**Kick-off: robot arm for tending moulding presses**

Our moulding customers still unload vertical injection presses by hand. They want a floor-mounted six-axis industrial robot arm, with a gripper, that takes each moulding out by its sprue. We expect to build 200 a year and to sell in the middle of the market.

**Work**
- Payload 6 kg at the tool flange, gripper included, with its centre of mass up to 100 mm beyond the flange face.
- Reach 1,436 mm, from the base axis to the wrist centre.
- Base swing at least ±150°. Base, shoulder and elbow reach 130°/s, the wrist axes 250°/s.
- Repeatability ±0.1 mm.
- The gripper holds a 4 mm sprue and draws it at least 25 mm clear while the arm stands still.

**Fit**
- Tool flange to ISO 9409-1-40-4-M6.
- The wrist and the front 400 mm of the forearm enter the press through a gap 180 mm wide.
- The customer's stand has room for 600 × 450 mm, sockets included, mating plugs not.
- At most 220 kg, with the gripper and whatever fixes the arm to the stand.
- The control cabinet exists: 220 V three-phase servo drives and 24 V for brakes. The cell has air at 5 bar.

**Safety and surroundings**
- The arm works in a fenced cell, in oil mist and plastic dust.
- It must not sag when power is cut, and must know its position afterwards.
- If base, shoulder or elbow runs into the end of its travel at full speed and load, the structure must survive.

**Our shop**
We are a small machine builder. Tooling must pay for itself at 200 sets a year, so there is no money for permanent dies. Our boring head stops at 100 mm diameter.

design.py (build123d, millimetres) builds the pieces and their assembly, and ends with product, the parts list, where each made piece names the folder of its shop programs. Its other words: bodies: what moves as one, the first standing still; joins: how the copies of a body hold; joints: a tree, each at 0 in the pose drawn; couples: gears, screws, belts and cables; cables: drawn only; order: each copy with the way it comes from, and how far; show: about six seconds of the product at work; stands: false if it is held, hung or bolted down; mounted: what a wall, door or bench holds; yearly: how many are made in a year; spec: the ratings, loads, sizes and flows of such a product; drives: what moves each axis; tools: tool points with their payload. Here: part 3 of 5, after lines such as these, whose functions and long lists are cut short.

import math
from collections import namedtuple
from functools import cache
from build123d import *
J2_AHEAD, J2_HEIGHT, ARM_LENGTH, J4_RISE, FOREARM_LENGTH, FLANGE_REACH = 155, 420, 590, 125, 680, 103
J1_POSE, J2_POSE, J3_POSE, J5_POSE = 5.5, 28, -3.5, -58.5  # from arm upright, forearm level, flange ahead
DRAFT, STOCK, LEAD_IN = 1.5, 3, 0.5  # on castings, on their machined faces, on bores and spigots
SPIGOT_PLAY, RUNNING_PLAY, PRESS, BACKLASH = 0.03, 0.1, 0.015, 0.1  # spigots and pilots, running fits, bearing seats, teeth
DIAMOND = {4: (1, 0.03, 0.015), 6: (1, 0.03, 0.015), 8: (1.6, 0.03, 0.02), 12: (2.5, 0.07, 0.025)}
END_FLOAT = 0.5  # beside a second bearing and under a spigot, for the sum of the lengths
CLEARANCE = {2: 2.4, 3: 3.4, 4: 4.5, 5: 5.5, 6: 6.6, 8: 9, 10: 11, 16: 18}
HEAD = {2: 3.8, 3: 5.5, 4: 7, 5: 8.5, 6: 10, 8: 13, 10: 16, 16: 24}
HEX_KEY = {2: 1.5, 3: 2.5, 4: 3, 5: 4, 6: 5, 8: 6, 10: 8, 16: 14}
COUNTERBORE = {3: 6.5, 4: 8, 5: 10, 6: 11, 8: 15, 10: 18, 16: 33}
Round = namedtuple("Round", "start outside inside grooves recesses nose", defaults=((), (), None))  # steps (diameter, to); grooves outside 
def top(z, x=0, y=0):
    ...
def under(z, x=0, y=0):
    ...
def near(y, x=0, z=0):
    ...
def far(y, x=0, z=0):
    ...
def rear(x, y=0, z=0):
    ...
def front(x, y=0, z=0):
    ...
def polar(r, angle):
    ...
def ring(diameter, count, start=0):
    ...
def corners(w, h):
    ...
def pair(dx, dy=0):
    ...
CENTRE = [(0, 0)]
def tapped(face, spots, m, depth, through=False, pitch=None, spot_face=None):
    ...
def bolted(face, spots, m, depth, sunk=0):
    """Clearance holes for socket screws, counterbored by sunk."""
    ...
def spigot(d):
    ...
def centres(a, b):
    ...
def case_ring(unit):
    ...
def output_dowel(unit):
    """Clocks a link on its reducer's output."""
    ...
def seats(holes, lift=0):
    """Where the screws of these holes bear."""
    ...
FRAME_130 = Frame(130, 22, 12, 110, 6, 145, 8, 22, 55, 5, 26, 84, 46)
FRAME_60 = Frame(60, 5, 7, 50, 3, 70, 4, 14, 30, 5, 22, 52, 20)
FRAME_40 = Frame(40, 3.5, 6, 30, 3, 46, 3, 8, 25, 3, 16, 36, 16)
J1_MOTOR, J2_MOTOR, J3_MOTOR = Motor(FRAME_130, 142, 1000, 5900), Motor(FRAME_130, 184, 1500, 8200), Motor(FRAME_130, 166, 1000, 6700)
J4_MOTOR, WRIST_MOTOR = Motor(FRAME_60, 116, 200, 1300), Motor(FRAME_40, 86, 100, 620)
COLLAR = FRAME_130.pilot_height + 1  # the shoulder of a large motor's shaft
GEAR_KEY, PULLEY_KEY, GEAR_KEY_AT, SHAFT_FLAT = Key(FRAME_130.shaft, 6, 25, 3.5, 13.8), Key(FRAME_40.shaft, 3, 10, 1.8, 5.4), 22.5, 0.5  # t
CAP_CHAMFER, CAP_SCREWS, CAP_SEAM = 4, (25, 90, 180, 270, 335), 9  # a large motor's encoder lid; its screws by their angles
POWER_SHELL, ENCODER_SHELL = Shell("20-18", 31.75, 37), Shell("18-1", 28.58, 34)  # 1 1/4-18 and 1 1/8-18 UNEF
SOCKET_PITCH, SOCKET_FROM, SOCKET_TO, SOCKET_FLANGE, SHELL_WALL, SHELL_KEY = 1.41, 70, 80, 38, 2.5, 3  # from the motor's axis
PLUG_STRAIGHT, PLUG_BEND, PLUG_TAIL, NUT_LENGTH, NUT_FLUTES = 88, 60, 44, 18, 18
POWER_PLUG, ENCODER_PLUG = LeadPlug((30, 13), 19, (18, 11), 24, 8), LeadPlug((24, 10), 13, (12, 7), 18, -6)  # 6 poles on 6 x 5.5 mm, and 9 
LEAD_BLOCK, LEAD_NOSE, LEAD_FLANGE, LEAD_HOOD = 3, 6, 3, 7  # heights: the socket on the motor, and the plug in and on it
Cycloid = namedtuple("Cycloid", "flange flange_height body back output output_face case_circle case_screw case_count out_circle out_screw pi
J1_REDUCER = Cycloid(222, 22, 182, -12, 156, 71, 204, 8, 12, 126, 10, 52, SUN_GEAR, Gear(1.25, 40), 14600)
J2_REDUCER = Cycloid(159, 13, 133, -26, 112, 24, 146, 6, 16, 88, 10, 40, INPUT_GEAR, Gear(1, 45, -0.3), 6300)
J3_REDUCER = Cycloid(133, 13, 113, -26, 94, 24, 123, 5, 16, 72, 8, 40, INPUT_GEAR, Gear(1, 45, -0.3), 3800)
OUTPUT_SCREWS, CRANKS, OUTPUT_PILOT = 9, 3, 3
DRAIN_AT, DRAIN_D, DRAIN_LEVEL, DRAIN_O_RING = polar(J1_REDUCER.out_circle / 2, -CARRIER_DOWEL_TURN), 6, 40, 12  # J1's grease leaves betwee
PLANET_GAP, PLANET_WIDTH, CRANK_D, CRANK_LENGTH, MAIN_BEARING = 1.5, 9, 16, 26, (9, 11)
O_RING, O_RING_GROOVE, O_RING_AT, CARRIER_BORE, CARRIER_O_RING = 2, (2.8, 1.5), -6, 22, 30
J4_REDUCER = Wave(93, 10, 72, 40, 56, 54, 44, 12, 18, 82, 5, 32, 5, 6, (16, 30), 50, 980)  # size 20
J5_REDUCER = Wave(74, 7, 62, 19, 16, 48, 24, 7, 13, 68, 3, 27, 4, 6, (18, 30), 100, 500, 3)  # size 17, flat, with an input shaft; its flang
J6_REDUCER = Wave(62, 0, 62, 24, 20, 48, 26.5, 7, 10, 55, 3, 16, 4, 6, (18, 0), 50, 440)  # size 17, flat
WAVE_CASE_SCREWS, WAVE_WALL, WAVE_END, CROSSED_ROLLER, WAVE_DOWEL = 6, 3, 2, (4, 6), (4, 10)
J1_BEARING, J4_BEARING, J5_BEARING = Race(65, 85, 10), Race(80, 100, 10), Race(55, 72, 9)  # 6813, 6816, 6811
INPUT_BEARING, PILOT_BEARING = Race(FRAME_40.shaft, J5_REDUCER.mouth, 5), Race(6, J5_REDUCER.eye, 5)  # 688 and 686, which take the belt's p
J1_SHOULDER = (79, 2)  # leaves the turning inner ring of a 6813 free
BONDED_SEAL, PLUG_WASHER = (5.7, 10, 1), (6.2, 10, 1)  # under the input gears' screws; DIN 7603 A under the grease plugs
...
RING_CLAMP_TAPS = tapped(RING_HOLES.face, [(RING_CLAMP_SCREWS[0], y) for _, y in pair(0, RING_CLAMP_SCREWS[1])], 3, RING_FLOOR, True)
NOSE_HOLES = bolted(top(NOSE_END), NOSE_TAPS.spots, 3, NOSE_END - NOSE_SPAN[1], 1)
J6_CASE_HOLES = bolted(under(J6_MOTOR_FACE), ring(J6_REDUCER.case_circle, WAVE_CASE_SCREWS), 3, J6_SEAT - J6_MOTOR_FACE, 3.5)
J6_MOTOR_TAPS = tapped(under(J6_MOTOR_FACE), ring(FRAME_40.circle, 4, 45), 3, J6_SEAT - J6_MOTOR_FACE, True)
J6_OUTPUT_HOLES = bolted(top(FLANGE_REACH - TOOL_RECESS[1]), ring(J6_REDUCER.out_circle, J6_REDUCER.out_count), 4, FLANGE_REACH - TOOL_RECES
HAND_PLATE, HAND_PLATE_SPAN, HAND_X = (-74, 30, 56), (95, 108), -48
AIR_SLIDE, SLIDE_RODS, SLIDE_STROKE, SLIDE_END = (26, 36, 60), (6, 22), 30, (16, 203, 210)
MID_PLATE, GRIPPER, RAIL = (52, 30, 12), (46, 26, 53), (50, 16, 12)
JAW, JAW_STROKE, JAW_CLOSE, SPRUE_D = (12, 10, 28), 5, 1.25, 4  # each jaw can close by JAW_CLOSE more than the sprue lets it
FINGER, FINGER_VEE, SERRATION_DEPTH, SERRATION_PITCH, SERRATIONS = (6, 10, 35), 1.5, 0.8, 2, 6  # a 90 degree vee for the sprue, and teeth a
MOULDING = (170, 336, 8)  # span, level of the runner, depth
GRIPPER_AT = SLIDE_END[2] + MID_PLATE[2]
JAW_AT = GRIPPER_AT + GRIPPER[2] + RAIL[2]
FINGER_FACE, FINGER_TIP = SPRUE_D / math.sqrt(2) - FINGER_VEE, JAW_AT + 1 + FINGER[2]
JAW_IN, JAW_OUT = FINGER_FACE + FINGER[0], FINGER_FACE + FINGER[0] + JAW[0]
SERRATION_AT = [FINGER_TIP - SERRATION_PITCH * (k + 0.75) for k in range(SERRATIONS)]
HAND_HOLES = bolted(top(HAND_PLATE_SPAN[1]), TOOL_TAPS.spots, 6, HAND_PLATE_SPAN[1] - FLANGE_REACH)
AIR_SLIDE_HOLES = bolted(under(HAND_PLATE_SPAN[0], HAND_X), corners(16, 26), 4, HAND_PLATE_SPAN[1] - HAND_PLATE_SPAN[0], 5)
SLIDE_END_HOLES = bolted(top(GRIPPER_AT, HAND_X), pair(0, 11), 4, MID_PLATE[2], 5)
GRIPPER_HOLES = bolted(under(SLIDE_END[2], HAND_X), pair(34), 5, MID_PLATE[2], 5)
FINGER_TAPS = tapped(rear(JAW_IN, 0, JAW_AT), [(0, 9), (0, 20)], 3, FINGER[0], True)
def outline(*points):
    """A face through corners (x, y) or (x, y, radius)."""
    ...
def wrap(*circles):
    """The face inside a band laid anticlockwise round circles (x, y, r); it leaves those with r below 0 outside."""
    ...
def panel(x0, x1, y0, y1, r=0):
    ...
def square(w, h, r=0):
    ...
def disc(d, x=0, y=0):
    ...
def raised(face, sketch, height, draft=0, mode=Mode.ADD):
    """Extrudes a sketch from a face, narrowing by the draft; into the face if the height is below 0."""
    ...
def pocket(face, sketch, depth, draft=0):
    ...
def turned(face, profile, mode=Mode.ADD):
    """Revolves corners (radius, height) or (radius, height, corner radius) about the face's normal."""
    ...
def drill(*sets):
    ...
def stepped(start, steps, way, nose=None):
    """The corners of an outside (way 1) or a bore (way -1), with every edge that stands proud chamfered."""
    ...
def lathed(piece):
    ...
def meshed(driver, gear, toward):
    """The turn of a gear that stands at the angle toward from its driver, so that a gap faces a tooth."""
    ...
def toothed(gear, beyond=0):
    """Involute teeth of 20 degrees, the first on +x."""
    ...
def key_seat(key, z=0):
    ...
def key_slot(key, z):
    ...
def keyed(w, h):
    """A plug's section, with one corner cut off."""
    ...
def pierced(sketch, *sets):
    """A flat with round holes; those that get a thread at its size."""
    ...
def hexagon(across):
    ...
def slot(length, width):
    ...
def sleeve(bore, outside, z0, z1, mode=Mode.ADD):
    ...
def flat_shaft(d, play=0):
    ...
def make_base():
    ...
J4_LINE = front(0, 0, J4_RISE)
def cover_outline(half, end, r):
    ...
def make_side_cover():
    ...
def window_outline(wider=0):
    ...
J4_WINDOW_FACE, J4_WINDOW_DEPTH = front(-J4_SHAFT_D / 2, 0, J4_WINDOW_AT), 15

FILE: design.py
def make_mid_plate():
    with BuildPart() as plate:
        raised(top(SLIDE_END[2], HAND_X), square(*MID_PLATE[:2]), MID_PLATE[2])
        drill(SLIDE_END_HOLES, GRIPPER_HOLES)
    return plate.part


def vee(x, depth, at=0):
    """A 90 degree groove into the face at x."""
    return outline((x, at - depth), (x + depth, at), (x, at + depth))


@cache
def make_finger():
    with BuildPart() as finger:
        raised(top(FINGER_TIP), panel(FINGER_FACE, JAW_IN, -FINGER[1] / 2, FINGER[1] / 2), -FINGER[2])
        pocket(top(FINGER_TIP), vee(FINGER_FACE, FINGER_VEE), FINGER[2])
        pocket(near(-FINGER[1] / 2), Sketch([vee(FINGER_FACE, SERRATION_DEPTH, z) for z in SERRATION_AT]), FINGER[1])
        drill(FINGER_TAPS)
    return finger.part


# ================================================================ flat pieces
PEDESTAL_FLAT = panel(*PEDESTAL, PEDESTAL_CORNER) - disc(HATCH_SEAT_D + 8)
BOTTOM_FLAT = pierced(disc(HATCH_SEAT_D - 2), (HATCH_TAPS.spots, CLEARANCE[5]))
CONNECTOR_FLAT = pierced(square(*PLATE_SIZE[:2], 6), (PLATE_TAPS.spots, CLEARANCE[5])) - [Pos(*each.at) * square(each.cutout, HAN_CUTOUT, 2) for each in (POWER_SOCKET, SIGNAL_SOCKET)]
ARM_COVER_FLAT = pierced(panel(*ARM_COVER, CONDUIT_Z[0] + ENTRY_PLATE / 2 + COVER_SEAM, CONDUIT_Z[1] - ENTRY_PLATE / 2 - COVER_SEAM, 2), (COVER_SPOTS, CLEARANCE[5]))
ENTRY_FLAT = pierced(panel(*ARM_COVER, -ENTRY_PLATE / 2, ENTRY_PLATE / 2, 2), (ENTRY_SPOTS, CLEARANCE[5]), ([(HARNESS_X, 0)], CONDUIT_THREAD + 0.5))
CONDUIT_FLAT = pierced(square(*CONDUIT_PLATE, 2), (corners(*CONDUIT_PLATE_SCREWS), CLEARANCE[5]), ([(CONDUIT_OFFSET, 0)], CONDUIT_THREAD + 0.5))
VALVE_FLAT = pierced(square(*VALVE_PLATE[:2], 3), (VALVE_PLATE_TAPS.spots, CLEARANCE[5]))
GASKET_FLAT = pierced(cover_outline(CHEEK_R, COVER_END, 7) - cover_outline(LEDGE_HIGH, LEDGE_SPAN[1], 6), (COVER_SCREWS, CLEARANCE[4]))
BOARD_FLAT = pierced(square(*BOARD_SIZE[:2], BOARD_CORNER), (BOARD_TAPS.spots, BOARD_DRILL), ([(CELL_AT[0] + x, CELL_AT[1] + y) for x, y in CELL_PEGS], CELL_PEG_D))
GASKET_SHEET = 1.2  # squeezed to GASKET


def cut_out(flat, thickness, *taps):
    with BuildPart() as sheet:
        raised(top(0), flat, thickness)
        if taps:
            drill(*taps)
    return sheet.part


def make_pedestal_plate():
    return cut_out(PEDESTAL_FLAT, PEDESTAL_THICK, PEDESTAL_TAPS, PEDESTAL_DOWELS, STAND_HOLES)


def make_bottom_cover():
    return cut_out(BOTTOM_FLAT, COVER_SHEET)


def make_connector_plate():
    return cut_out(CONNECTOR_FLAT, PLATE_SIZE[2], SOCKET_TAPS, PORT_TAPS, EARTH_TAP)


def make_arm_cover():
    return cut_out(ARM_COVER_FLAT, COVER_SHEET)


@cache
def make_entry_plate():
    return cut_out(ENTRY_FLAT, COVER_SHEET)


@cache
def make_conduit_plate():
    return cut_out(CONDUIT_FLAT, COVER_SHEET)


def make_valve_plate():
    return cut_out(VALVE_FLAT, VALVE_PLATE[2], VALVE_TAPS)


def make_cover_gasket():
    return cut_out(GASKET_FLAT, GASKET_SHEET)


def make_battery_board():
    return cut_out(BOARD_FLAT, BOARD_SIZE[2])


# ================================================================ bought: motors; z = 0 at the flange, the shaft toward +z, the sockets toward +x
def motor_section(frame):
    """Square, with the corners relieved for the screws and shallow flutes along the sides."""
    relief = HEAD[frame.screw] / 2 + frame.side / 60
    notches = [Pos(x + math.copysign(relief, x), y + math.copysign(relief, y)) * square(4 * relief, 4 * relief, relief) for x, y in ring(frame.circle, 4, 45)]
    flutes = [Rot(0, 0, 90 * k) * Pos(frame.side / 2, y) * square(2, 3) for k in range(4) for y in (-30, -22, 22, 30)]
    return square(frame.side, frame.side) - notches - (flutes if frame is FRAME_130 else [])


def stations(motor):
    """Where the brake starts, where the encoder starts, and the end."""
    cap = motor.length - motor.frame.cap_length
    return motor.frame.brake - cap, -cap, -motor.length


def sockets(motor):
    """The power socket on the brake housing, and the encoder's."""
    _, cap, end = stations(motor)
    return [Plane((SOCKET_FROM, 0, z), (0, 1, 0), (1, 0, 0)) for z in (cap + SOCKET_FLANGE / 2, (cap + end) / 2)]


def lead_socket(motor, size):
    """The face of one of a small motor's two sockets."""
    return rear(motor.frame.side / 2 + LEAD_BLOCK, 0, stations(motor)[0] + size.at)


def lead_taps(motor, size):
    return tapped(lead_socket(motor, size), pair(size.screws), 2, LEAD_NOSE)


def lead_block(motor, size):
    face = lead_socket(motor, size)
    raised(face, slot(*size.flange), -LEAD_BLOCK)
    pocket(face, keyed(*size.nose), LEAD_NOSE + END_FLOAT)
    drill(lead_taps(motor, size))


def barrel_of(shell, play=0):
    """The section in which a circular plug and its socket meet, with the key."""
    d = shell.thread - 2 * SHELL_WALL
    return disc(d - play) - Pos(d / 2) * square(SHELL_KEY + play, SHELL_KEY + play)


def round_socket(face, shell, depth):
    raised(face, square(SOCKET_FLANGE, SOCKET_FLANGE, 4), -depth)
    raised(face, disc(shell.thread) - barrel_of(shell), SOCKET_TO - SOCKET_FROM)


def rotor_profile(motor, play=0):
    frame, (brake, cap, end) = motor.frame, stations(motor)
    journal, core = frame.shaft * 0.6 + play, frame.side / 4 + 3 * play
    return [(journal, -frame.flange + play), (core, -frame.flange + play), (core, brake + 4 - play), (journal, brake + 4 - play), (journal, cap - 6 - play), (0, cap - 6 - play)]


def rotor_room(motor):
    turned(top(0), [(0, 10), (motor.frame.shaft * 0.6 + RUNNING_PLAY, 10)] + rotor_profile(motor, RUNNING_PLAY), Mode.SUBTRACT)


def make_stator(motor):
    frame = motor.frame
    with BuildPart() as stator:
        raised(top(0), square(frame.side, frame.side, frame.corner), -frame.flange)
        raised(top(0), motor_section(frame), stations(motor)[0])
        turned(top(0), stepped(-1, [(spigot(frame.pilot), frame.pilot_height)], 1) + [(0, frame.pilot_height), (0, -1)])
        rotor_room(motor)
        raised(top(0), Sketch([disc(CLEARANCE[frame.screw], x, y) for x, y in ring(frame.circle, 4, 45)]), -frame.flange, mode=Mode.SUBTRACT)
        if frame is not FRAME_130:
            lead_block(motor, POWER_PLUG)
    return stator.part


def end_tap(motor):
    return tapped(top(motor.frame.shaft_length), CENTRE, motor.frame.end_screw, 3.2 * motor.frame.end_screw)


def make_rotor(motor, key=None, key_at=0):
    """Its shaft has a key, or else a flat."""
    frame = motor.frame
    shoulder = COLLAR if frame is FRAME_130 else frame.pilot_height
    with BuildPart() as rotor:
        shaft = stepped(0, [(frame.shaft - SPIGOT_PLAY / 2, frame.shaft_length)], 1)[2:]
        turned(top(0), [(0, frame.shaft_length), *shaft[::-1], (shaft[0][0], shoulder), (frame.shaft * 0.6, shoulder)] + rotor_profile(motor))
        if key:
            key_slot(key, key_at)
        else:
            raised(top(shoulder + 2), panel(frame.shaft / 2 - SHAFT_FLAT, frame.shaft, -9, 9), frame.shaft_length, mode=Mode.SUBTRACT)
        if key is not PULLEY_KEY:
            drill(end_tap(motor))
    return rotor.part


def make_brake(motor):
    frame, (brake, cap, _) = motor.frame, stations(motor)
    with BuildPart() as housing:
        raised(top(brake), motor_section(frame), cap - brake)
        if frame is FRAME_130:
            round_socket(sockets(motor)[0], POWER_SHELL, SOCKET_FROM - frame.side / 2)
            raised(top(cap), Sketch([disc(HEAD[5], *spot) for spot in ring(frame.side - 2, 4, 31)]), -4)
        else:
            lead_block(motor, ENCODER_PLUG)
        rotor_room(motor)
    return housing.part


def make_encoder(motor):
    frame, (_, cap, end), r = motor.frame, stations(motor), motor.frame.cap / 2
    with BuildPart() as encoder:
        if frame is FRAME_130:
            screws = [polar(r - CAP_CHAMFER - 1, angle) for angle in CAP_SCREWS]
            turned(top(0), [(0, cap), (r, cap), (r, end + CAP_CHAMFER, 2), (r - CAP_CHAMFER, end), (0, end)])
            sleeve(frame.cap - 1, frame.cap, end + CAP_SEAM, end + CAP_SEAM + 0.6, Mode.SUBTRACT)
            round_socket(sockets(motor)[1], ENCODER_SHELL, SOCKET_FROM - 30)
            raised(top(end), Sketch([disc(COUNTERBORE[3], *spot) for spot in screws]), CAP_CHAMFER + 1, mode=Mode.SUBTRACT)
            raised(top(end + CAP_CHAMFER + 1), Sketch([Pos(*spot) * (disc(HEAD[3]) - hexagon(HEX_KEY[3])) for spot in screws]), -3)
        else:
            turned(top(0), [(0, cap), (r, cap), (r, end, 2.5), (0, end)])
        rotor_room(motor)
    return encoder.part


@cache
def make_key(size):
    with BuildPart() as key:
        raised(key_seat(size), slot(size.length, size.width), size.width)
    return key.part


@cache
def make_motor_plug(size):
    """Two screws draw its flange down on its seal"""
    with BuildPart() as plug:
        raised(top(0), pierced(slot(*size.flange), (pair(size.screws), CLEARANCE[2])), LEAD_FLANGE)
        raised(top(0), square(size.hood, size.flange[1], 3), LEAD_HOOD)
        raised(top(0), keyed(*[side - 2 * RUNNING_PLAY for side in size.nose]), -LEAD_NOSE)
    return plug.part


@cache
def make_plug(shell, bent):
    """Circular plug with its fluted coupling nut and cable clamp; a bent one leaves toward +x."""
    mate, r = SOCKET_TO - SOCKET_FROM, shell.nut / 2
    neck = r - 3
    with BuildPart() as plug:
        turned(top(0), [(shell.thread / 2, 1), (r, 1), (r, NUT_LENGTH, 1), (neck + 1, NUT_LENGTH), (neck + 1, 30), (r - 1, 30), (r - 1, 36), (neck, 36), (neck, PLUG_BEND),
                        (0, PLUG_BEND), (0, mate), (shell.thread / 2, mate)])
        raised(top(mate), barrel_of(shell, 2 * RUNNING_PLAY), 1 - mate)
        raised(top(0), Sketch([disc(1.2, *spot) for spot in ring(shell.nut, NUT_FLUTES, 180 / NUT_FLUTES)]), NUT_LENGTH, mode=Mode.SUBTRACT)
        if bent:
            with Locations((0, 0, PLUG_BEND)):
                Sphere(neck + 0.5)
        start, length = (rear(0, 0, PLUG_BEND), PLUG_TAIL) if bent else (top(PLUG_BEND), PLUG_STRAIGHT - PLUG_BEND)
        turned(start, [(0, 0), (neck - 0.5, 0), (neck - 0.5, length - 22), (r - 1, length - 22), (r - 1, length - 12), (neck - 4, length - 12), (neck - 4, length), (0, length)])
        raised(start.offset(length - 9), square(9, shell.nut - 2, 2), 8)
    return plug.part


# ================================================================ bought: reducers
def bearing_spans(unit):
    return [(z, z + MAIN_BEARING[1]) for z in (unit.back + 4, unit.output_face - 9 - MAIN_BEARING[1])]


def make_cycloid_case(unit):
    (back, _), (_, fore) = spans = bearing_spans(unit)
    end, lip, seat, pins = unit.output_face - OUTPUT_PILOT - 2, unit.output + 0.4, unit.output + 8, unit.output - 2
    with BuildPart() as case:
        lathed(Round(unit.back, [(spigot(unit.body), 0), (unit.flange, unit.flange_height), (unit.body, end)], [(lip, end)],
                     [(unit.body - 2 * O_RING_GROOVE[1], O_RING_AT - O_RING_GROOVE[0] / 2, O_RING_AT + O_RING_GROOVE[0] / 2)]))
        for span in spans:
            sleeve(0, seat, *span, Mode.SUBTRACT)
        sleeve(pins, lip + 1, spans[0][1], spans[1][0])
        drill(bolted(top(unit.flange_height), case_ring(unit), unit.case_screw, unit.flange_height))
    return case.part


def make_main_bearing(unit):
    with BuildPart() as bearing:
        sleeve(unit.output + 8 - 2 * MAIN_BEARING[0] + RUNNING_PLAY, unit.output + 8, 0, MAIN_BEARING[1])
    return bearing.part

def carrier_taps(unit):
    return tapped(top(unit.output_face), ring(unit.out_circle, OUTPUT_SCREWS), unit.out_screw, 2 * unit.out_screw + 1)


def crank_places(unit):
    """The cranks stand between the output screws, in mesh with a sun whose first tooth lies on +x."""
    return [Pos(*polar(centres(unit.sun, unit.planet), a)) * Rot(0, 0, meshed(unit.sun, unit.planet, a)) for a in range(60, 360, 360 // CRANKS)]


def make_carrier(unit):
    (back, _), (_, fore) = bearing_spans(unit)
    d, hollow = spigot(unit.output), unit is J1_REDUCER
    bore = [(J1_BEARING.outside, unit.back + J1_BEARING.width), (J1_SHOULDER[0], unit.back + J1_BEARING.width + J1_SHOULDER[1])] if hollow else []
    with BuildPart() as carrier:
        lathed(Round(unit.back, [(d, back - 0.05), (unit.output + 8 - 2 * MAIN_BEARING[0], fore + 0.05), (d, unit.output_face)],
                     bore + [(TUBE_SEAL.bore + RUNNING_PLAY if hollow else CARRIER_BORE, unit.output_face)]))
        face, seal = top(unit.output_face, *DRAIN_AT if hollow else (0, 0)), DRAIN_O_RING if hollow else CARRIER_O_RING
        pocket(face, disc(seal + 2 * O_RING_GROOVE[0]) - disc(seal), O_RING_GROOVE[1])
        if hollow:
            pocket(face, disc(DRAIN_D), unit.output_face - DRAIN_LEVEL + DRAIN_D)
            raised(Plane((*DRAIN_AT, DRAIN_LEVEL), z_dir=(*DRAIN_AT, 0)), disc(DRAIN_D - 1), unit.flange / 4, mode=Mode.SUBTRACT)
        for place in crank_places(unit):
            turned(Plane(place), crank_profile(unit, RUNNING_PLAY / 2), Mode.SUBTRACT)
        drill(carrier_taps(unit), output_dowel(unit))
    return carrier.part


def crank_profile(unit, play=0):
    start, end, r = unit.back - PLANET_GAP, unit.back + CRANK_LENGTH + play, CRANK_D / 2 + play
    return [(0, start), (r - 2, start), (r - 2, unit.back + 5 - play), (r, unit.back + 5 - play), (r, end), (0, end)]


@cache
def make_crank(unit):
    with BuildPart() as crank:
        turned(top(0), crank_profile(unit))
        raised(top(unit.back - PLANET_GAP), toothed(unit.planet), -PLANET_WIDTH)
    return crank.part


def roller_span(unit):
    return unit.length - 2 - CROSSED_ROLLER[1], unit.length - 2


def wave_taps(unit):
    return tapped(top(unit.output_face), ring(unit.out_circle, unit.out_count), unit.out_screw, unit.floor, True)


J6_CASE_TAPS = tapped(under(0), J6_CASE_HOLES.spots, J6_REDUCER.case_screw, 8)


def make_circular_spline(unit):
    steps = [(unit.body, unit.neck)] * bool(unit.neck) + [(unit.flange, unit.flange_height)] * bool(unit.flange_height) + [(spigot(unit.body), unit.length)]
    with BuildPart() as case:
        lathed(Round(0, steps, [(unit.mouth, WAVE_WALL), (unit.output + 0.4, unit.length)]))
        sleeve(0, unit.output - 2 + 2 * CROSSED_ROLLER[0], *roller_span(unit), Mode.SUBTRACT)
        if unit is J5_REDUCER:
            sleeve(unit.mouth, unit.mouth + 6, 1, INPUT_BEARING.width)
        drill(bolted(under(unit.neck), ring(unit.case_circle, WAVE_CASE_SCREWS), unit.case_screw, unit.flange_height - unit.neck) if unit.flange_height else J6_CASE_TAPS)
    return case.part


def make_crossed_roller(unit):
    with BuildPart() as bearing:
        sleeve(unit.output - 2 + RUNNING_PLAY, unit.output - 2 + 2 * CROSSED_ROLLER[0], *roller_span(unit))
    return bearing.part


def make_flexspline(unit):
    z0, z1 = roller_span(unit)
    with BuildPart() as output:
        lathed(Round(WAVE_WALL + 0.5, [(spigot(unit.output), unit.output_face)], [(unit.output - 2 * WAVE_WALL, unit.output_face - unit.floor), (unit.eye, unit.output_face)],
                     [(unit.output - 2, z0 - 0.05, z1 + 0.05)]))
        drill(wave_taps(unit), output_dowel(unit))
    return output.part


J5_INPUT_Y, PILOT_BEARING_AT = J5_SEAT + J5_REDUCER.flange_height, J5_REDUCER.output_face - J5_REDUCER.floor + LEAD_IN


def make_wave_generator(unit, frame, shaft_end=None):
    """On the flat of a motor's shaft that ends at shaft_end, or on a shaft of its own, with a bearing each side and a key for the pulley."""
    start, end = (WAVE_WALL + 1, shaft_end + WAVE_END) if shaft_end else (INPUT_BEARING.width + 1, PILOT_BEARING_AT - 1)
    with BuildPart() as generator:
        sleeve(0, unit.output - 2 * WAVE_WALL - RUNNING_PLAY, start, start + 6)
        sleeve(0, frame.shaft + 8, start, end)
        if shaft_end:
            raised(top(start), flat_shaft(frame.shaft), shaft_end - start, mode=Mode.SUBTRACT)
            sleeve(0, CLEARANCE[frame.end_screw], start, end, Mode.SUBTRACT)
        else:
            sleeve(0, INPUT_BEARING.bore - SPIGOT_PLAY / 2, J5_INPUT_Y - BELT_AT - PULLEY_WIDTH / 2, start)
            sleeve(0, PILOT_BEARING.bore - SPIGOT_PLAY / 2, end, PILOT_BEARING_AT + PILOT_BEARING.width)
            for race, z0, z1 in ((INPUT_BEARING, INPUT_BEARING.width + 0.05, start), (PILOT_BEARING, end, PILOT_BEARING_AT - 0.05)):
                sleeve(0, race.bore + 2, z0, z1)
            key_slot(PULLEY_KEY, J5_INPUT_Y - BELT_AT)
    return generator.part


def make_shaft_bearing(race):
    with BuildPart() as bearing:
        sleeve(race.bore + SPIGOT_PLAY, race.outside, 0, race.width)
    return bearing.part


# ================================================================ bought: bearings, seals, belt, fasteners
def race_profile(race, side, play):
    """A ring from its seat to the row of balls."""
    mid, ball, w = (race.bore + race.outside) / 4 - 1.5 + play, race.width / 4 - play, race.width
    way = math.copysign(0.3, mid - side / 2)
    return [(side / 2 + way, 0), (mid, 0), (mid, w / 2 - ball), (mid - ball, w / 2), (mid, w / 2 + ball), (mid, w), (side / 2 + way, w), (side / 2, w - 0.3), (side / 2, 0.3)]


@cache
def make_inner_ring(race):
    with BuildPart() as inner:
        turned(top(0), race_profile(race, race.bore, 0))
    return inner.part


@cache
def make_outer_ring(race):
    with BuildPart() as outer:
        turned(top(0), race_profile(race, race.outside, RUNNING_PLAY / 2))
    return outer.part


@cache
def make_lip_seal(race):
    """Its open side, at z = 0, looks toward the grease."""
    lip, rim, w = race.bore / 2 - 0.2, race.outside / 2, race.width
    with BuildPart() as seal:
        turned(top(0), [(rim, 0), (rim, w), (lip + 1, w), (lip + 1, 4), (lip, 2), (lip + 1, 0.5), (lip + 3, 0.5), (lip + 3, w - 2), (rim - 2, w - 2), (rim - 2, 0)])
    return seal.part


@cache
def make_o_ring(bore):
    with BuildPart() as seal:
        Torus((bore + O_RING) / 2, O_RING / 2)
    return seal.part


def make_snap_ring():
    d, thickness = SNAP_RING
    with BuildPart() as clip:
        raised(top(0), disc(d + 8, -1) - disc(d) - panel(0, d, -3, 3), thickness)
    return clip.part


def make_belt():
    inside, outside = (wrap((0, 0, PULLEY_D / 2 + back), (J5_MOTOR_X, 0, PULLEY_D / 2 + back)) for back in (0, BELT_BACK))
    with BuildPart() as belt:
        raised(top(BELT_AT - BELT_WIDTH / 2), outside - inside, BELT_WIDTH)
    return belt.part


@cache
def make_screw(m, length):
    """ISO 4762."""
    tip, head, edge = min(0.12 * m, 0.6), HEAD[m] / 2, 0.1 * m
    with BuildPart() as screw:
        turned(top(0), [(0, -length), (m / 2 - tip, -length), (m / 2, tip - length), (m / 2, 0), (head, 0), (head, m - edge), (head - edge, m), (0, m)])
        pocket(top(m), hexagon(HEX_KEY[m]), 0.55 * m)
    return screw.part


@cache
def make_set_screw():
    """ISO 4026 M3 x 6."""
    with BuildPart() as screw:
        turned(top(0), [(0, -6), (1.14, -6), (1.5, -5.64), (1.5, 0), (0, 0)])
        pocket(top(0), hexagon(1.5), 2.34)
    return screw.part


@cache
def make_washer(bore, outside, thickness):
    with BuildPart() as washer:
        sleeve(bore, outside, 0, thickness)
    return washer.part


@cache
def make_dowel(d, length):
    """ISO 2338."""
    with BuildPart() as dowel:
        turned(top(0), [(0, 0), (0.4 * d, 0), (d / 2, 0.1 * d), (d / 2, length - 0.1 * d), (0.4 * d, length), (0, length)])
    return dowel.part


@cache
def make_diamond_pin(d, length):
    """Its lower half is pressed in; the upper is relieved to two lands, which look along y"""
    land, play, oversize = DIAMOND[d]
    half = [(-land / 2, d / 2), (-0.4 * d, 0), (-land / 2, -d / 2)]
    head = disc(d - play) & outline(*half, *[(-x, -y) for x, y in half])
    with BuildPart() as pin:
        add(make_dowel(d + oversize, length))
        raised(top(length / 2), disc(2 * d) - head, length / 2, mode=Mode.SUBTRACT)
    return pin.part


@cache
def make_bumper_plate():
    d, _, stud = BUMPER
    with BuildPart() as plate:
        turned(top(0), [(0, -1.2 * stud), (stud / 2, -1.2 * stud), (stud / 2, 0), (d / 2, 0), (d / 2, BUMPER_PLATE, 0.5), (0, BUMPER_PLATE)])
    return plate.part


@cache
def make_buffer(d, start, end):
    with BuildPart() as buffer:
        turned(top(0), [(0, start), (d / 2, start), (d / 2, end, 2), (0, end)])
    return buffer.part


@cache
def make_nipple():
    """DIN 71412 A, M6."""
    with BuildPart() as nipple:
        turned(top(0), [(0, -5.5), (3, -5.5), (3, 3), (2.2, 4), (2.2, 6), (3.25, 7.5, 1.5), (2, 10.5), (0, 10.5)])
        raised(top(0), hexagon(7), 3)
    return nipple.part


# ================================================================ bought: connectors and fittings
Fitting = namedtuple("Fitting", "thread inside across outside")
AIR_PORT, TOOL_SOCKET, TOOL_AIR = Fitting(12, 14, 17, 22), Fitting(12, 13, 15, 44), Fitting(10, 13, 14, 18)


@cache
def make_fitting(fitting):
    """A bulkhead fitting with a fine thread."""
    m, inside, across, outside = fitting
    with BuildPart() as body:
        turned(top(0), [(0, -inside), (m / 2, -inside), (m / 2, 0), (across / 2 - 1, 0), (across / 2 - 1, outside - 4), (m / 2 - 1, outside - 4), (m / 2 - 1, outside), (0, outside)])
        raised(top(0), hexagon(across), 6)
    return body.part


DRAIN_ELBOW = (8, 14, 19, 20)  # thread length, across, drop, reach


def make_drain_elbow():
    length, across, drop, reach = DRAIN_ELBOW
    with BuildPart() as elbow:
        sleeve(0, DRAIN_TAP.d, -length, 0)
        raised(top(0), hexagon(across), 5)
        sleeve(0, across - 1, 0, drop + across / 2)
        raised(rear(0, 0, drop), disc(across - 2), reach)
        sleeve(0, DRAIN_D, -length, drop + DRAIN_D / 2, Mode.SUBTRACT)
        raised(rear(0, 0, drop), disc(DRAIN_D - 1), reach, mode=Mode.SUBTRACT)
    return elbow.part


def module_places(size):
    return [Pos((k - (size.modules - 1) / 2) * (HAN_MODULE[0] + RUNNING_PLAY), 0, -HAN_INSERT) for k in range(size.modules)]


def make_han_socket(size):
    """Bulkhead housing with its module frame and two locking levers, drawn shut"""
    (reach, thickness, level), end, side = HAN_LEVER, size.body / 2, HAN_OVER_LEVERS / 2 - 2
    pivot, roller, handle = (end - 14, level), (end - 12, HAN_HEIGHT + 6), (end + reach - 5, HAN_HEIGHT)
    with BuildPart() as lever:
        for y in (side, thickness - side):
            raised(near(y), wrap((*pivot, 6), (*handle, 5), (*roller, 5)), thickness)
        raised(near(side), disc(8, *handle), 2 * side)
        for y in (HAN_OVER_LEVERS / 2, -HAN_WIDTH / 2):
            raised(near(y), disc(7, *pivot), (HAN_OVER_LEVERS - HAN_WIDTH) / 2)
    with BuildPart() as socket:
        raised(top(0), pierced(square(size.flange, HAN_WIDTH, 4), (corners(size.screws, HAN_SCREWS), CLEARANCE[4])), HAN_FLANGE)
        raised(top(0), square(size.body, HAN_WIDTH, 6), HAN_HEIGHT)
        add([lever.part, Rot(0, 0, 180) * lever.part])
        pocket(top(HAN_HEIGHT), square(size.cutout + 2, HAN_CUTOUT + 2, 4), HAN_HEIGHT + HAN_INSERT - HAN_MODULE[2])
        pocket(top(HAN_HEIGHT), square(size.modules * (HAN_MODULE[0] + RUNNING_PLAY), HAN_MODULE[1]), HAN_HEIGHT)
    return socket.part


@cache
def make_han_module():
    """It is crimped on its lines, goes down the J1 tube and is then clipped into the frame"""
    with BuildPart() as module:
        raised(top(0), square(*HAN_MODULE[:2], 1), HAN_MODULE[2])
    return module.part


def coupling_barrel(size, play=0):
    return disc(size.thread - 4 - play) - Pos(0, size.thread / 2 - 2) * square(1.5 + play, 2 + play)


@cache
def make_harness_socket(size):
    """It comes through the bracket from behind, with its line on it"""
    with BuildPart() as socket:
        sleeve(0, size.thread, -COUPLING_BACK, COUPLING_HEX + COUPLING_NOSE)
        raised(under(-BRACKET[2]), hexagon(size.across), COUPLING_HEX)
        pocket(top(COUPLING_HEX + COUPLING_NOSE), coupling_barrel(size), COUPLING_NOSE)
    return socket.part


@cache
def make_panel_nut(size):
    """A tube key no wider than the ring takes it by the slots in its face"""
    with BuildPart() as nut:
        sleeve(size.thread, size.outside + 1, 0, COUPLING_HEX)
        pocket(top(COUPLING_HEX), square(2, size.outside + 2), 1)
    return nut.part


@cache
def make_harness_plug(size):
    """With its coupling nut and cord grip"""
    r, start, mate, end = size.outside / 2, COUPLING_HEX + 1, COUPLING_HEX + COUPLING_NOSE, COUPLING_HEX + 1 + size.length
    with BuildPart() as plug:
        turned(top(0), [(size.thread / 2, start), (r, start), (r, mate + 8, 0.5), (r - 1, mate + 8), (r - 1, end - 8), (r - 2.5, end, 1), (0, end), (0, mate), (size.thread / 2, mate)])
        raised(top(mate), coupling_barrel(size, 2 * RUNNING_PLAY), start - mate)
    return plug.part


@cache
def make_earth_lug():
    (bore, outside, thickness), (d, start, end) = EARTH_LUG, LUG_BARREL
    with BuildPart() as lug:
        raised(top(0), disc(outside) + panel(0, end, -d / 2 + 0.5, d / 2 - 0.5) - disc(bore), thickness)
        raised(rear(start, 0, d / 2 + 0.1), disc(d), end - start)
    return lug.part


@cache
def make_p_clip(size):
    """About its screw; the loop stands on the tab, toward +x."""
    bore, outside, width, reach, thickness, hole = size
    with BuildPart() as clip:
        raised(top(0), disc(width) + panel(0, reach, -width / 2, width / 2) - disc(hole), thickness)
        raised(near(width / 2, reach, outside / 2 + 0.1), disc(outside) - disc(bore), width)
    return clip.part


@cache
def make_grommet(size):
    """Both mouths are rounded"""
    (flange, height), inner, outer = GROMMET_FLANGE, size.bore / 2, (size.hole + size.tight) / 2
    mouth = min(3, 0.8 * (outer - inner))
    with BuildPart() as grommet:
        turned(top(0), [(inner, -size.length, mouth), (outer, -size.length), (outer, 0), (size.hole / 2 + flange, 0), (size.hole / 2 + flange, height), (inner, height, mouth)])
    return grommet.part


def make_window_trim():
    """Edge strip round the J4 shaft's window"""
    thickness, lip = WINDOW_TRIM
    face = J4_WINDOW_FACE.offset(thickness)
    with BuildPart() as wall:
        sleeve(J4_SHAFT_BORE, J4_SHAFT_D, J4_SHAFT_START, J4_BEARING_AT)
        pocket(face, window_outline(), J4_WINDOW_DEPTH + thickness)
    with BuildPart() as trim:
        raised(face, window_outline(lip) - window_outline(-thickness), -J4_WINDOW_DEPTH - thickness)
        sleeve(J4_SHAFT_BORE, J4_SHAFT_D + 2 * thickness, J4_SHAFT_START, J4_BEARING_AT, Mode.INTERSECT)
        add(wall.part, mode=Mode.SUBTRACT)
    return trim.part


SWEEP_HEIGHT, SWEEP_END = FITTING_HEX[1] + FITTING_BEND, FITTING_BEND + FITTING_SLEEVE[1]


def fitting_foot():
    sleeve(CONDUIT_BORE, CONDUIT_THREAD, -FITTING_THREAD, 0)
    raised(top(0), hexagon(FITTING_HEX[0]) - disc(CONDUIT_BORE), FITTING_HEX[1])


@cache
def make_conduit_elbow():
    """Swept, so that the lines in it bend on 40 mm or more"""
    with BuildPart() as elbow:
        fitting_foot()
        revolve(top(FITTING_HEX[1]).location * (disc(CONDUIT_THREAD) - disc(CONDUIT_BORE)), Axis((FITTING_BEND, 0, FITTING_HEX[1]), (0, 1, 0)), 90)
        raised(rear(FITTING_BEND, 0, SWEEP_HEIGHT), disc(FITTING_SLEEVE[0]) - disc(CONDUIT_BORE), FITTING_SLEEVE[1])
    return elbow.part


@cache
def make_conduit_fitting():
    with BuildPart() as fitting:
        fitting_foot()
        sleeve(CONDUIT_BORE, CONDUIT_THREAD, 0, FITTING_LENGTH)
        sleeve(CONDUIT_BORE, FITTING_SLEEVE[0], FITTING_LENGTH - FITTING_SLEEVE[1], FITTING_LENGTH)
    return fitting.part


@cache
def make_lock_nut():
    with BuildPart() as nut:
        raised(top(0), hexagon(FITTING_HEX[0]) - disc(CONDUIT_THREAD), FITTING_HEX[1])
    return nut.part


def make_terminal_block():
    with BuildPart() as terminals:
        raised(top(0), pierced(square(BLOCK_SIZE[0], SLIDE_SIZE[1], 3), (BLOCK_TAPS.spots, CLEARANCE[4])), BLOCK_FLANGE)
        raised(top(0), square(*BLOCK_SIZE[:2], 2), -BLOCK_SIZE[2])
    return terminals.part


def make_cable_clamp():
    with BuildPart() as clamp:
        raised(top(0), pierced(square(*CLIP_SIZE[:2], 2), (CLIP_TAPS.spots, CLEARANCE[3])), CLIP_FLANGE)
        raised(top(0), square(CLIP_SIZE[0], CLIP_SCREWS - 8), CLIP_SIZE[2])
        raised(rear(-CLIP_SIZE[0] / 2, 0, LEAD_Y - FOREARM_HALF), Sketch([disc(d - 0.2, -z) for d, z in J6_LEADS]), CLIP_SIZE[0], mode=Mode.SUBTRACT)
    return clamp.part


def make_ring_clamp():
    """Grips the J6 leads on the wrist's side of their coil"""
    (inner, outer, length, height), (x, span) = RING_CLAMP, RING_CLAMP_SCREWS
    with BuildPart() as clamp:
        raised(top(0), pierced(wrap((x, -span / 2, outer - x), (x, span / 2, outer - x)), (RING_CLAMP_TAPS.spots, CLEARANCE[3])), RING_CLAMP_FOOT)
        raised(top(0), panel(inner, outer, -length / 2, length / 2), height)
        raised(near(length / 2, 0, RING_LEAD_Y - WRIST_HALF - RING_FLOOR), Sketch([disc(d - 0.2, r) for (d, _), r in zip(J6_LEADS, J6_COILS)]), length, mode=Mode.SUBTRACT)
    return clamp.part


def make_valve():
    length, width, height = VALVE_SIZE
    with BuildPart() as valve:
        raised(top(0), pierced(square(length, width, 1.5), (VALVE_TAPS.spots, CLEARANCE[3])), height)
        for face, d in [(front(-length / 2, y, height - 8), 7.5) for y in (-4.5, 4.5)] + [(far(width / 2, 0, height / 2), 11)]:
            raised(face, hexagon(d + 0.2), 3)
            turned(face, [(0, 0), (d / 2, 0), (d / 2, 8), (d / 2 - 1, 8), (d / 2 - 1, 9), (d / 2, 9), (d / 2, 10), (0, 10)])
    return valve.part


def make_valve_coil():
    with BuildPart() as coil:
        raised(rear(VALVE_SIZE[0] / 2, 0, VALVE_SIZE[2] / 2 + 1), square(VALVE_SIZE[1], VALVE_SIZE[2] - 6, 3), VALVE_COIL)
    return coil.part


# ================================================================ bought: air slide and gripper, about their own axis
SLIDE_BODY_END = HAND_PLATE_SPAN[1] + AIR_SLIDE[2]
PISTON_AT, PISTON = SLIDE_BODY_END - 10, (10, 6)
AIR_SLIDE_TAPS = tapped(under(HAND_PLATE_SPAN[1]), AIR_SLIDE_HOLES.spots, 4, 11)
SLIDE_END_TAPS = tapped(top(SLIDE_END[2]), SLIDE_END_HOLES.spots, 4, SLIDE_END[2] - SLIDE_END[1], True)
GRIPPER_TAPS = tapped(under(GRIPPER_AT), GRIPPER_HOLES.spots, 5, 11)
SLIDE_PORT, GRIPPER_PORT, PORT = front(-AIR_SLIDE[0] / 2, 0, HAND_PLATE_SPAN[1] + 8), front(-GRIPPER[0] / 2, 0, GRIPPER_AT + 17), (8, 5)
SHOE, JAW_PINION = (JAW_AT - RAIL[2] + 2, JAW_AT - 3), 7.5


def make_slide_body():
    with BuildPart() as body:
        raised(top(HAND_PLATE_SPAN[1]), square(*AIR_SLIDE[:2], 1) - [Pos(0, y) * square(4, 5) for _, y in pair(0, AIR_SLIDE[1])], AIR_SLIDE[2])
        raised(SLIDE_PORT, disc(PORT[0]), PORT[1])
        for x, y in pair(0, SLIDE_RODS[1]):
            raised(top(PISTON_AT, x, y), disc(SLIDE_RODS[0] + RUNNING_PLAY), 20, mode=Mode.SUBTRACT)
            raised(top(PISTON_AT, x, y), disc(PISTON[0] - 2 + RUNNING_PLAY), -SLIDE_STROKE - PISTON[1], mode=Mode.SUBTRACT)
        drill(AIR_SLIDE_TAPS)
    return body.part


def make_slide_rods():
    with BuildPart() as rods:
        raised(top(SLIDE_END[1]), square(SLIDE_END[0], AIR_SLIDE[1], 1), SLIDE_END[2] - SLIDE_END[1])
        drill(SLIDE_END_TAPS)
        for x, y in pair(0, SLIDE_RODS[1]):
            raised(top(PISTON_AT, x, y), disc(SLIDE_RODS[0]), SLIDE_END[1] - PISTON_AT)
            raised(top(PISTON_AT, x, y), disc(PISTON[0] - 2), -PISTON[1])
    return rods.part


def make_gripper_body():
    w, depth, length = GRIPPER
    with BuildPart() as body:
        raised(top(GRIPPER_AT), square(w, depth, 1) - [Pos(x, y) * square(3, 5) for x, y in corners(14, depth)], length)
        raised(GRIPPER_PORT, disc(PORT[0]), PORT[1])
        raised(far(-depth / 2, 0, GRIPPER_AT), Sketch([disc(3.4, x, -z) for x in (-16, 16) for z in (28, 47)]), depth, mode=Mode.SUBTRACT)
        drill(GRIPPER_TAPS)
    return body.part


def make_gripper_rail():
    end = JAW_OUT + JAW_STROKE - JAW_CLOSE
    with BuildPart() as rail:
        raised(top(JAW_AT - RAIL[2]), square(*RAIL[:2]), RAIL[2])
        raised(top(SHOE[0] - 0.05), square(2 * end, JAW[1] + 2 + RUNNING_PLAY), SHOE[1] - SHOE[0] + 0.1, mode=Mode.SUBTRACT)
        raised(top(SHOE[1]), square(2 * end, JAW[1] - 3), RAIL[2], mode=Mode.SUBTRACT)
    return rail.part


@cache
def make_jaw():
    """A rack on each shoe keeps the two jaws in step."""
    half = JAW[1] / 2
    with BuildPart() as jaw:
        raised(top(SHOE[0]), panel(JAW_IN, JAW_OUT, -half - 1, half + 1) + panel(2 * JAW_CLOSE - JAW_IN, JAW_IN, JAW_PINION / 2 + 0.1, half + 1), SHOE[1] - SHOE[0])
        raised(top(SHOE[1]), panel(JAW_IN, JAW_OUT, 2 - half, half - 2), JAW_AT + 0.5 - SHOE[1])
        raised(top(JAW_AT + 0.5), panel(JAW_IN, JAW_OUT, -half, half), JAW[2] - 0.5)
        drill(bolted(FINGER_TAPS.face.offset(JAW[0]), FINGER_TAPS.spots, 3, JAW[0]))
    return jaw.part


def make_jaw_pinion():
    with BuildPart() as pinion:
        sleeve(0, JAW_PINION, *SHOE)
    return pinion.part


def make_moulding():
    """The work: two handles on their runner and sprue."""
    span, level, depth = MOULDING
    half = [(14, -1.5), (14, -8, 2), (55, -6), (span / 2, 0, 3), (span / 2, 14, 3), (58, 14, 2), (58, 5, 2), (30, 1), (14, 2)]
    with BuildPart() as moulding:
        raised(near(depth / 2, 0, level), outline(*half, *[(-p[0], *p[1:]) for p in half[::-1]]), depth)
        sleeve(0, SPRUE_D, JAW_AT + 8, level)
    return moulding.part


# ================================================================ the links in their pose
BASE = Pos(0, 0, PEDESTAL_THICK)
TURRET = BASE * Rot(0, 0, J1_POSE)
SHOULDER = TURRET * Pos(-J2_AHEAD, 0, J2_HEIGHT)
ARM = SHOULDER * Rot(0, -J2_POSE, 0)
ARM_TIP = ARM * Pos(0, 0, ARM_LENGTH)
ELBOW = ARM_TIP * Rot(0, J3_POSE, 0)
ROLL = ELBOW * J4_LINE.location
FOREARM = ELBOW * Pos(-FOREARM_LENGTH, 0, J4_RISE)
WRIST = FOREARM * Rot(0, 90 + J5_POSE, 0)
NOSE = WRIST * under(0).location
HAND = NOSE * Pos(HAND_X, 0, 0)


def on(link, face, turn=0):
    return link * face.location * Rot(0, 0, turn)


CONNECTORS = on(BASE, PLATE_TAPS.face)
X1, X2 = (CONNECTORS * Pos(*each.at, PLATE_SIZE[2]) for each in (POWER_SOCKET, SIGNAL_SOCKET))
EARTH = on(CONNECTORS, under(0, *EARTH_AT), 180)
EARTH_STUDS = {"base": EARTH, "turret": TURRET * seats(TURRET_EARTH_TAP)[0] * Rot(0, 0, -90), "arm": ARM * seats(ARM_EARTH_TAP)[0] * Rot(0, 0, -100),
               "elbow": ELBOW * seats(ELBOW_EARTH_TAP)[0], "forearm": FOREARM * seats(FOREARM_EARTH_TAP)[0] * Rot(0, 0, 14)}
SECOND_LUGS = {"base": -60, "arm": 50}
EARTH_LUGS = [stud * Pos(0, 0, EARTH_WASHER[2]) for stud in EARTH_STUDS.values()] + [EARTH_STUDS[body] * Pos(0, 0, EARTH_WASHER[2] + EARTH_LUG[2]) * Rot(0, 0, turn) for body, turn in SECOND_LUGS.items()]
TRUNK_CLIP_SEAT = on(BASE, TRUNK_CLIP_TAP.face, -90)
LEAD_CLIP_SEAT = TURRET * seats(J1_MOTOR_TAPS, FRAME_130.flange + LEAD_CLIP_LIFT)[2] * Rot(0, 0, 200)
ARM_CLIP_SEATS = [ARM * seat * Rot(0, 0, 180) for seat in seats(ARM_CLIP_TAPS)]
HARNESS = ARM * Pos(*BRACKET_AT)
POWER_SEATS, SIGNAL_SEATS = ([HARNESS * seat for seat in seats(holes)] for holes in (POWER_HOLES, SIGNAL_HOLES))
CRADLE_FLOOR = on(BASE, top(BASE_DECK[1], STOP_R))
BUFFERS = [on(CRADLE_FLOOR * Rot(0, 0, turn), far(STOP_SLIDE[1] / 2 + BUFFER_GAP, 0, BUFFER[0] / 2)) for turn in (0, 180)]
TUBE_MOUTHS = [on(BASE, face) for face in (under(CABLE_TUBE.start), top(TUBE_TOP))]
DRAIN = BASE * seats(DRAIN_TAP)[0]
BOARD = on(BASE, BOARD_TAPS.face.offset(BOARD_LIFT))
J1_CASE, J1_CARRIER = on(TURRET, under(RIM_UNDER)), on(BASE, under(RIM_UNDER))
J2_CASE, J2_CARRIER = on(SHOULDER, far(REDUCER_FACE)), on(ARM, far(REDUCER_FACE))
J3_CASE, J3_CARRIER = on(ELBOW, far(REDUCER_FACE)), on(ARM_TIP, far(REDUCER_FACE))

J1_STATOR = on(TURRET, under(J1_PAD_TOP, J1_MOTOR_X), 90)
J1_ROTOR = on(BASE * Pos(*polar(J1_MOTOR_X, J1_POSE)) * Rot(0, 0, meshed(CENTRE_WHEEL, PINION, J1_POSE)), under(J1_PAD_TOP))
J2_STATOR, J2_ROTOR = on(SHOULDER, far(J2_PAD_FACE)), on(ARM, far(J2_PAD_FACE))
J3_STATOR, J3_ROTOR = on(ELBOW, far(J3_PAD_FACE)), on(ARM_TIP, far(J3_PAD_FACE))
J4_STATOR, J4_CASE = on(ROLL, top(J4_MOTOR_FACE)), on(ROLL, top(ADAPTER_END))
BELT_SIDE = on(FOREARM, near(0))
J5_STATOR = on(FOREARM, SLIDE_TAPS.face)
J5_CASE, J5_OUTPUT = (on(link, far(-J5_INPUT_Y)) for link in (FOREARM, WRIST))
J6_STATOR, J6_CASE = on(NOSE, top(J6_MOTOR_FACE), -90), on(NOSE, top(J6_SEAT))
J6_GENERATOR = J6_CASE * Rot(0, 0, -90)
J4_SHAFT_END, J6_SHAFT_END = J4_MOTOR_FACE + FRAME_60.shaft_length - ADAPTER_END, J6_MOTOR_FACE + FRAME_40.shaft_length - J6_SEAT
ELBOW_BOX = on(ELBOW, ELBOW_JUNCTION_TAPS.face)
CONDUIT_PLATES = [on(TURRET, TURRET_PLATE_TAPS.face), ELBOW_BOX * Pos(0, 0, JUNCTION_HEIGHT)]
PLATE_FITTINGS = [plate * Pos(CONDUIT_OFFSET, 0, COVER_SHEET) for plate in CONDUIT_PLATES]
ARM_FITTINGS = [on(ARM, far(ARM_BACK + COVER_SHEET, *spot), turn) for spot, turn in zip(CONDUIT_AT, FITTING_TURN)]
VALVE_SEAT = on(ELBOW, VALVE_PLATE_TAPS.face)
VALVE = VALVE_SEAT * Pos(0, 0, VALVE_PLATE[2])
TERMINALS = on(FOREARM, BLOCK_TAPS.face)
COVERS = [on(FOREARM, taps.face.offset(GASKET)) for taps in COVER_TAPS]
JAWS = [HAND * Rot(0, 0, turn) for turn in (0, 180)]
J1_PLUGS, J2_PLUGS, J3_PLUGS = ([on(stator, socket) for socket in sockets(motor)] for stator, motor in ((J1_STATOR, J1_MOTOR), (J2_STATOR, J2_MOTOR), (J3_STATOR, J3_MOTOR)))
SMALL_MOTORS = {"J4": ("elbow", J4_STATOR, J4_MOTOR), "J5": ("forearm", J5_STATOR, WRIST_MOTOR), "J6": ("wrist", J6_STATOR, WRIST_MOTOR)}
MOTOR_PLUGS, ENCODER_PLUGS = ([on(stator, lead_socket(motor, size)) for _, stator, motor in SMALL_MOTORS.values()] for size in (POWER_PLUG, ENCODER_PLUG))
RING = on(WRIST, far(0))
PULLEYS = [on(BELT_SIDE, top(BELT_AT, J5_MOTOR_X), 90), on(BELT_SIDE, under(BELT_AT))]
BUMPER_SEATS = [ARM * seat for seat in seats(FRONT_BUMPER_TAPS) + seats(REAR_BUMPER_TAPS)]
WASHER_M4 = (4.3, 9, 0.8)

Fixing = namedtuple("Fixing", "body m length places")


def fixing(body, link, holes, length, lift=0):
    """Socket screws in a set of holes; lift is what they clamp above these holes."""
    m = holes.d if holes.kind == "tap" else next(m for m, d in CLEARANCE.items() if d == holes.d)
    return Fixing(body, m, length, [each * seat for each in (link if isinstance(link, list) else [link]) for seat in seats(holes, lift)])


SCREWS = {
    "Anchor bolt": fixing("base", BASE, FOOT_HOLES, 50),
    "J1 carrier screw": fixing("base", BASE, J1_CARRIER_HOLES, 35),
    "Tube screw": fixing("base", BASE, TUBE_HOLES, 12),
    "Bottom cover screw": fixing("base", BASE, HATCH_TAPS, 8, COVER_SHEET),
    "Connector plate screw": fixing("base", BASE, PLATE_TAPS, 12, PLATE_SIZE[2]),
    "Socket screw": fixing("base", CONNECTORS, SOCKET_TAPS, 10, HAN_FLANGE),
    **{f"{body.title()} earth screw": Fixing(body, EARTH_TAP.d, 8, [stud * Pos(0, 0, EARTH_WASHER[2] + EARTH_LUG[2] * (1 + (body in SECOND_LUGS)))]) for body, stud in EARTH_STUDS.items()},
    "Clip screw": fixing("base", BASE, TRUNK_CLIP_TAP, 10, TRUNK_CLIP.thickness),
    "Board screw": fixing("base", BASE, BOARD_TAPS, 12, BOARD_LIFT + BOARD_SIZE[2]),
    "Lid screw": fixing("base", on(BASE, LID_TAPS.face), LID_HOLES, 50),
    "J1 case screw": fixing("turret", TURRET, J1_CASE_TAPS, 35, J1_REDUCER.flange_height),
    "J1 motor screw": fixing("turret", TURRET, J1_MOTOR_TAPS._replace(spots=MOTOR_BOLTS[:2] + MOTOR_BOLTS[3:]), 25, FRAME_130.flange),
    "Lead clip screw": Fixing("turret", J1_MOTOR_TAPS.d, 80, [LEAD_CLIP_SEAT * Pos(0, 0, LEAD_CLIP.thickness)]),
    "J1 grease plug": fixing("turret", TURRET, J1_GREASE_TAPS._replace(spots=J1_GREASE_TAPS.spots[1:]), 8, PLUG_WASHER[2]),
    "Pinion screw": fixing("J1 rotor", J1_ROTOR, end_tap(J1_MOTOR), 16, PINION_TEETH[1] - FRAME_130.shaft_length + END_WASHER.outside[0][1]),
    "J2 case screw": fixing("turret", TURRET, J2_CASE_TAPS, 25, J2_REDUCER.flange_height),
    "J2 motor screw": fixing("turret", TURRET, J2_MOTOR_TAPS, 25, FRAME_130.flange),
    "J2 grease plug": fixing("turret", TURRET, J2_OUTLET_TAP, 8, PLUG_WASHER[2]),
    "J2 gear screw": fixing("J2 rotor", J2_ROTOR, end_tap(J2_MOTOR), 60, INPUT_TEETH[1] - FRAME_130.shaft_length + BONDED_SEAL[2]),
    "Conduit plate screw": fixing("turret", TURRET, TURRET_PLATE_TAPS, 12, COVER_SHEET),
    "J2 output screw": fixing("arm", ARM, J2_OUTPUT_HOLES, 30),
    "J3 output screw": fixing("arm", ARM, J3_OUTPUT_HOLES, 30),
    "Arm clip screw": fixing("arm", ARM, ARM_CLIP_TAPS, 10, ARM_CLIP.thickness),
    "Harness screw": fixing("arm", ARM, HARNESS_TAPS, 12, BRACKET[2]),
    "Arm cover screw": fixing("arm", ARM, ARM_COVER_TAPS, 10, COVER_SHEET),
    "J3 case screw": fixing("elbow", ELBOW, J3_CASE_TAPS, 25, J3_REDUCER.flange_height),
    "J3 motor screw": fixing("elbow", ELBOW, J3_MOTOR_TAPS, 25, FRAME_130.flange),
    "J3 grease plug": fixing("elbow", ELBOW, J3_OUTLET_TAP, 8, PLUG_WASHER[2]),
    "J3 gear screw": fixing("J3 rotor", J3_ROTOR, end_tap(J3_MOTOR), 60, INPUT_TEETH[1] - FRAME_130.shaft_length + BONDED_SEAL[2]),
    "Elbow box screw": fixing("elbow", ELBOW, ELBOW_JUNCTION_TAPS, 60, JUNCTION_HEIGHT + COVER_SHEET),
    "Valve plate screw": fixing("elbow", ELBOW, VALVE_PLATE_TAPS, 16, VALVE_PLATE[2]),
    "Valve screw": fixing("elbow", VALVE_SEAT, VALVE_TAPS, 30, VALVE_SIZE[2]),
    "J4 adapter screw": fixing("elbow", ROLL, ADAPTER_HOLES, 20),
    "J4 motor screw": fixing("elbow", ROLL, J4_MOTOR_TAPS, 16, FRAME_60.flange),
    "J4 case screw": fixing("elbow", ROLL, J4_CASE_TAPS._replace(face=top(ADAPTER_END)), 20, J4_REDUCER.flange_height),
    "J4 generator screw": fixing("J4 rotor", J4_STATOR, end_tap(J4_MOTOR), 12, WAVE_END),
    "J4 output screw": fixing("forearm", ROLL, J4_OUTPUT_HOLES, 16),
    "Forearm screw": fixing("forearm", FOREARM, ROOT_HOLES._replace(face=front(ROOT_FACE - ROOT_FLANGE)), 25),
    "J5 case screw": fixing("forearm", FOREARM, J5_CASE_TAPS, 10, J5_REDUCER.flange_height - J5_REDUCER.neck),
    "J5 motor screw": fixing("forearm", J5_STATOR, J5_MOTOR_TAPS._replace(face=under(0)), 10, FRAME_40.flange),
    "Slide screw": fixing("forearm", FOREARM, SLIDE_TAPS, 12, SLIDE_SIZE[2] + WASHER_M4[2]),
    "Tension block screw": fixing("forearm", FOREARM, TENSION_TAPS, 12, SLIDE_SIZE[2]),
    "Tension screw": fixing("forearm", on(FOREARM, TENSION_TAPS.face), TENSION_WAY, 35),
    "Terminal block screw": fixing("forearm", FOREARM, BLOCK_TAPS, 10, BLOCK_FLANGE),
    "Clamp screw": fixing("forearm", FOREARM, CLIP_TAPS, 8, CLIP_FLANGE),
    "Side cover screw": fixing("forearm", COVERS, COVER_HOLES, 12),
    "J5 output screw": fixing("wrist", WRIST, J5_OUTPUT_HOLES, 12),
    "Ring screw": fixing("wrist", RING, RING_HOLES, 10),
    "Ring clamp screw": fixing("wrist", RING, RING_CLAMP_TAPS, 5, RING_CLAMP_FOOT),
    **{f"{axis} plug screw": Fixing(body, 2, 8, [stator * seat for size in (POWER_PLUG, ENCODER_PLUG) for seat in seats(lead_taps(motor, size), LEAD_FLANGE)]) for axis, (body, stator, motor) in SMALL_MOTORS.items()},
    "Nose screw": fixing("wrist", NOSE, NOSE_HOLES, 12),
    "J6 case screw": fixing("wrist", NOSE, J6_CASE_HOLES, 12),
    "J6 motor screw": fixing("wrist", NOSE, J6_MOTOR_TAPS, 12, FRAME_40.flange),
    "J6 generator screw": fixing("J6 rotor", J6_STATOR, end_tap(WRIST_MOTOR), 8, WAVE_END),
    "J6 output screw": fixing("flange", NOSE, J6_OUTPUT_HOLES, 10),
    "Hand screw": fixing("flange", NOSE, HAND_HOLES, 16),
    "Air slide screw": fixing("flange", NOSE, AIR_SLIDE_HOLES, 16),
    "Mid plate screw": fixing("slide", NOSE, SLIDE_END_HOLES, 12),
    "Gripper screw": fixing("slide", NOSE, GRIPPER_HOLES, 16),
    "Rear finger screw": fixing("rear jaw", JAWS[0], FINGER_TAPS, 16, JAW[0]),
    "Front finger screw": fixing("front jaw", JAWS[1], FINGER_TAPS, 16, JAW[0]),
}


def clocked(holes, sunk):
    """The seat of a diamond pin in the last of these holes, its lands across the line to their face's centre."""
    x, y = holes.spots[-1]
    return seats(holes, -sunk)[-1] * Rot(0, 0, math.degrees(math.atan2(y, x)))


def dowelled(output, unit):
    """A cycloidal reducer's pin is pressed into its carrier. No anvil reaches behind a flexspline, so there it is pressed into the link, and its head enters the reducer."""
    hole = output_dowel(unit)
    if isinstance(unit, Cycloid):
        return output * clocked(hole, hole.depth)
    return output * clocked(hole, -hole.depth - END_FLOAT) * Rot(180, 0, 0)


def screwed(name):
    _, m, length, places = SCREWS[name]
    return [place * make_screw(m, length) for place in places]


if __name__ == "__main__":
    side_cover, gasket, crank_1, crank_2 = make_side_cover(), make_cover_gasket(), make_crank(J1_REDUCER), make_crank(J2_REDUCER)
    main_bearings = {unit: [Pos(0, 0, z) * make_main_bearing(unit) for z, _ in bearing_spans(unit)] for unit in (J1_REDUCER, J2_REDUCER, J3_REDUCER)}
    case_o_rings = {unit: Pos(0, 0, O_RING_AT) * make_o_ring(unit.body - 2 * O_RING_GROOVE[1]) for unit in main_bearings}
    hub_o_ring = Pos(0, 0, J2_REDUCER.output_face - O_RING_GROOVE[1] / 2) * make_o_ring(CARRIER_O_RING)
    input_seal = under(INPUT_SEAL_END).location * make_lip_seal(INPUT_SEAL)
    assembly = Compound(children=[
        Pos(0, 0, 0) * make_pedestal_plate(),  # Pedestal plate-1
        seats(PEDESTAL_DOWELS, -BASE_DOWEL[1] / 2)[0] * make_dowel(*BASE_DOWEL),  # Base dowel-1
        clocked(PEDESTAL_DOWELS, BASE_DOWEL[1] / 2) * make_diamond_pin(*BASE_DOWEL),  # Base diamond pin-1
        BASE * make_base(),  # Base-1
        on(BASE, HATCH_TAPS.face) * make_bottom_cover(),  # Bottom cover-1
        CONNECTORS * make_connector_plate(),  # Connector plate-1
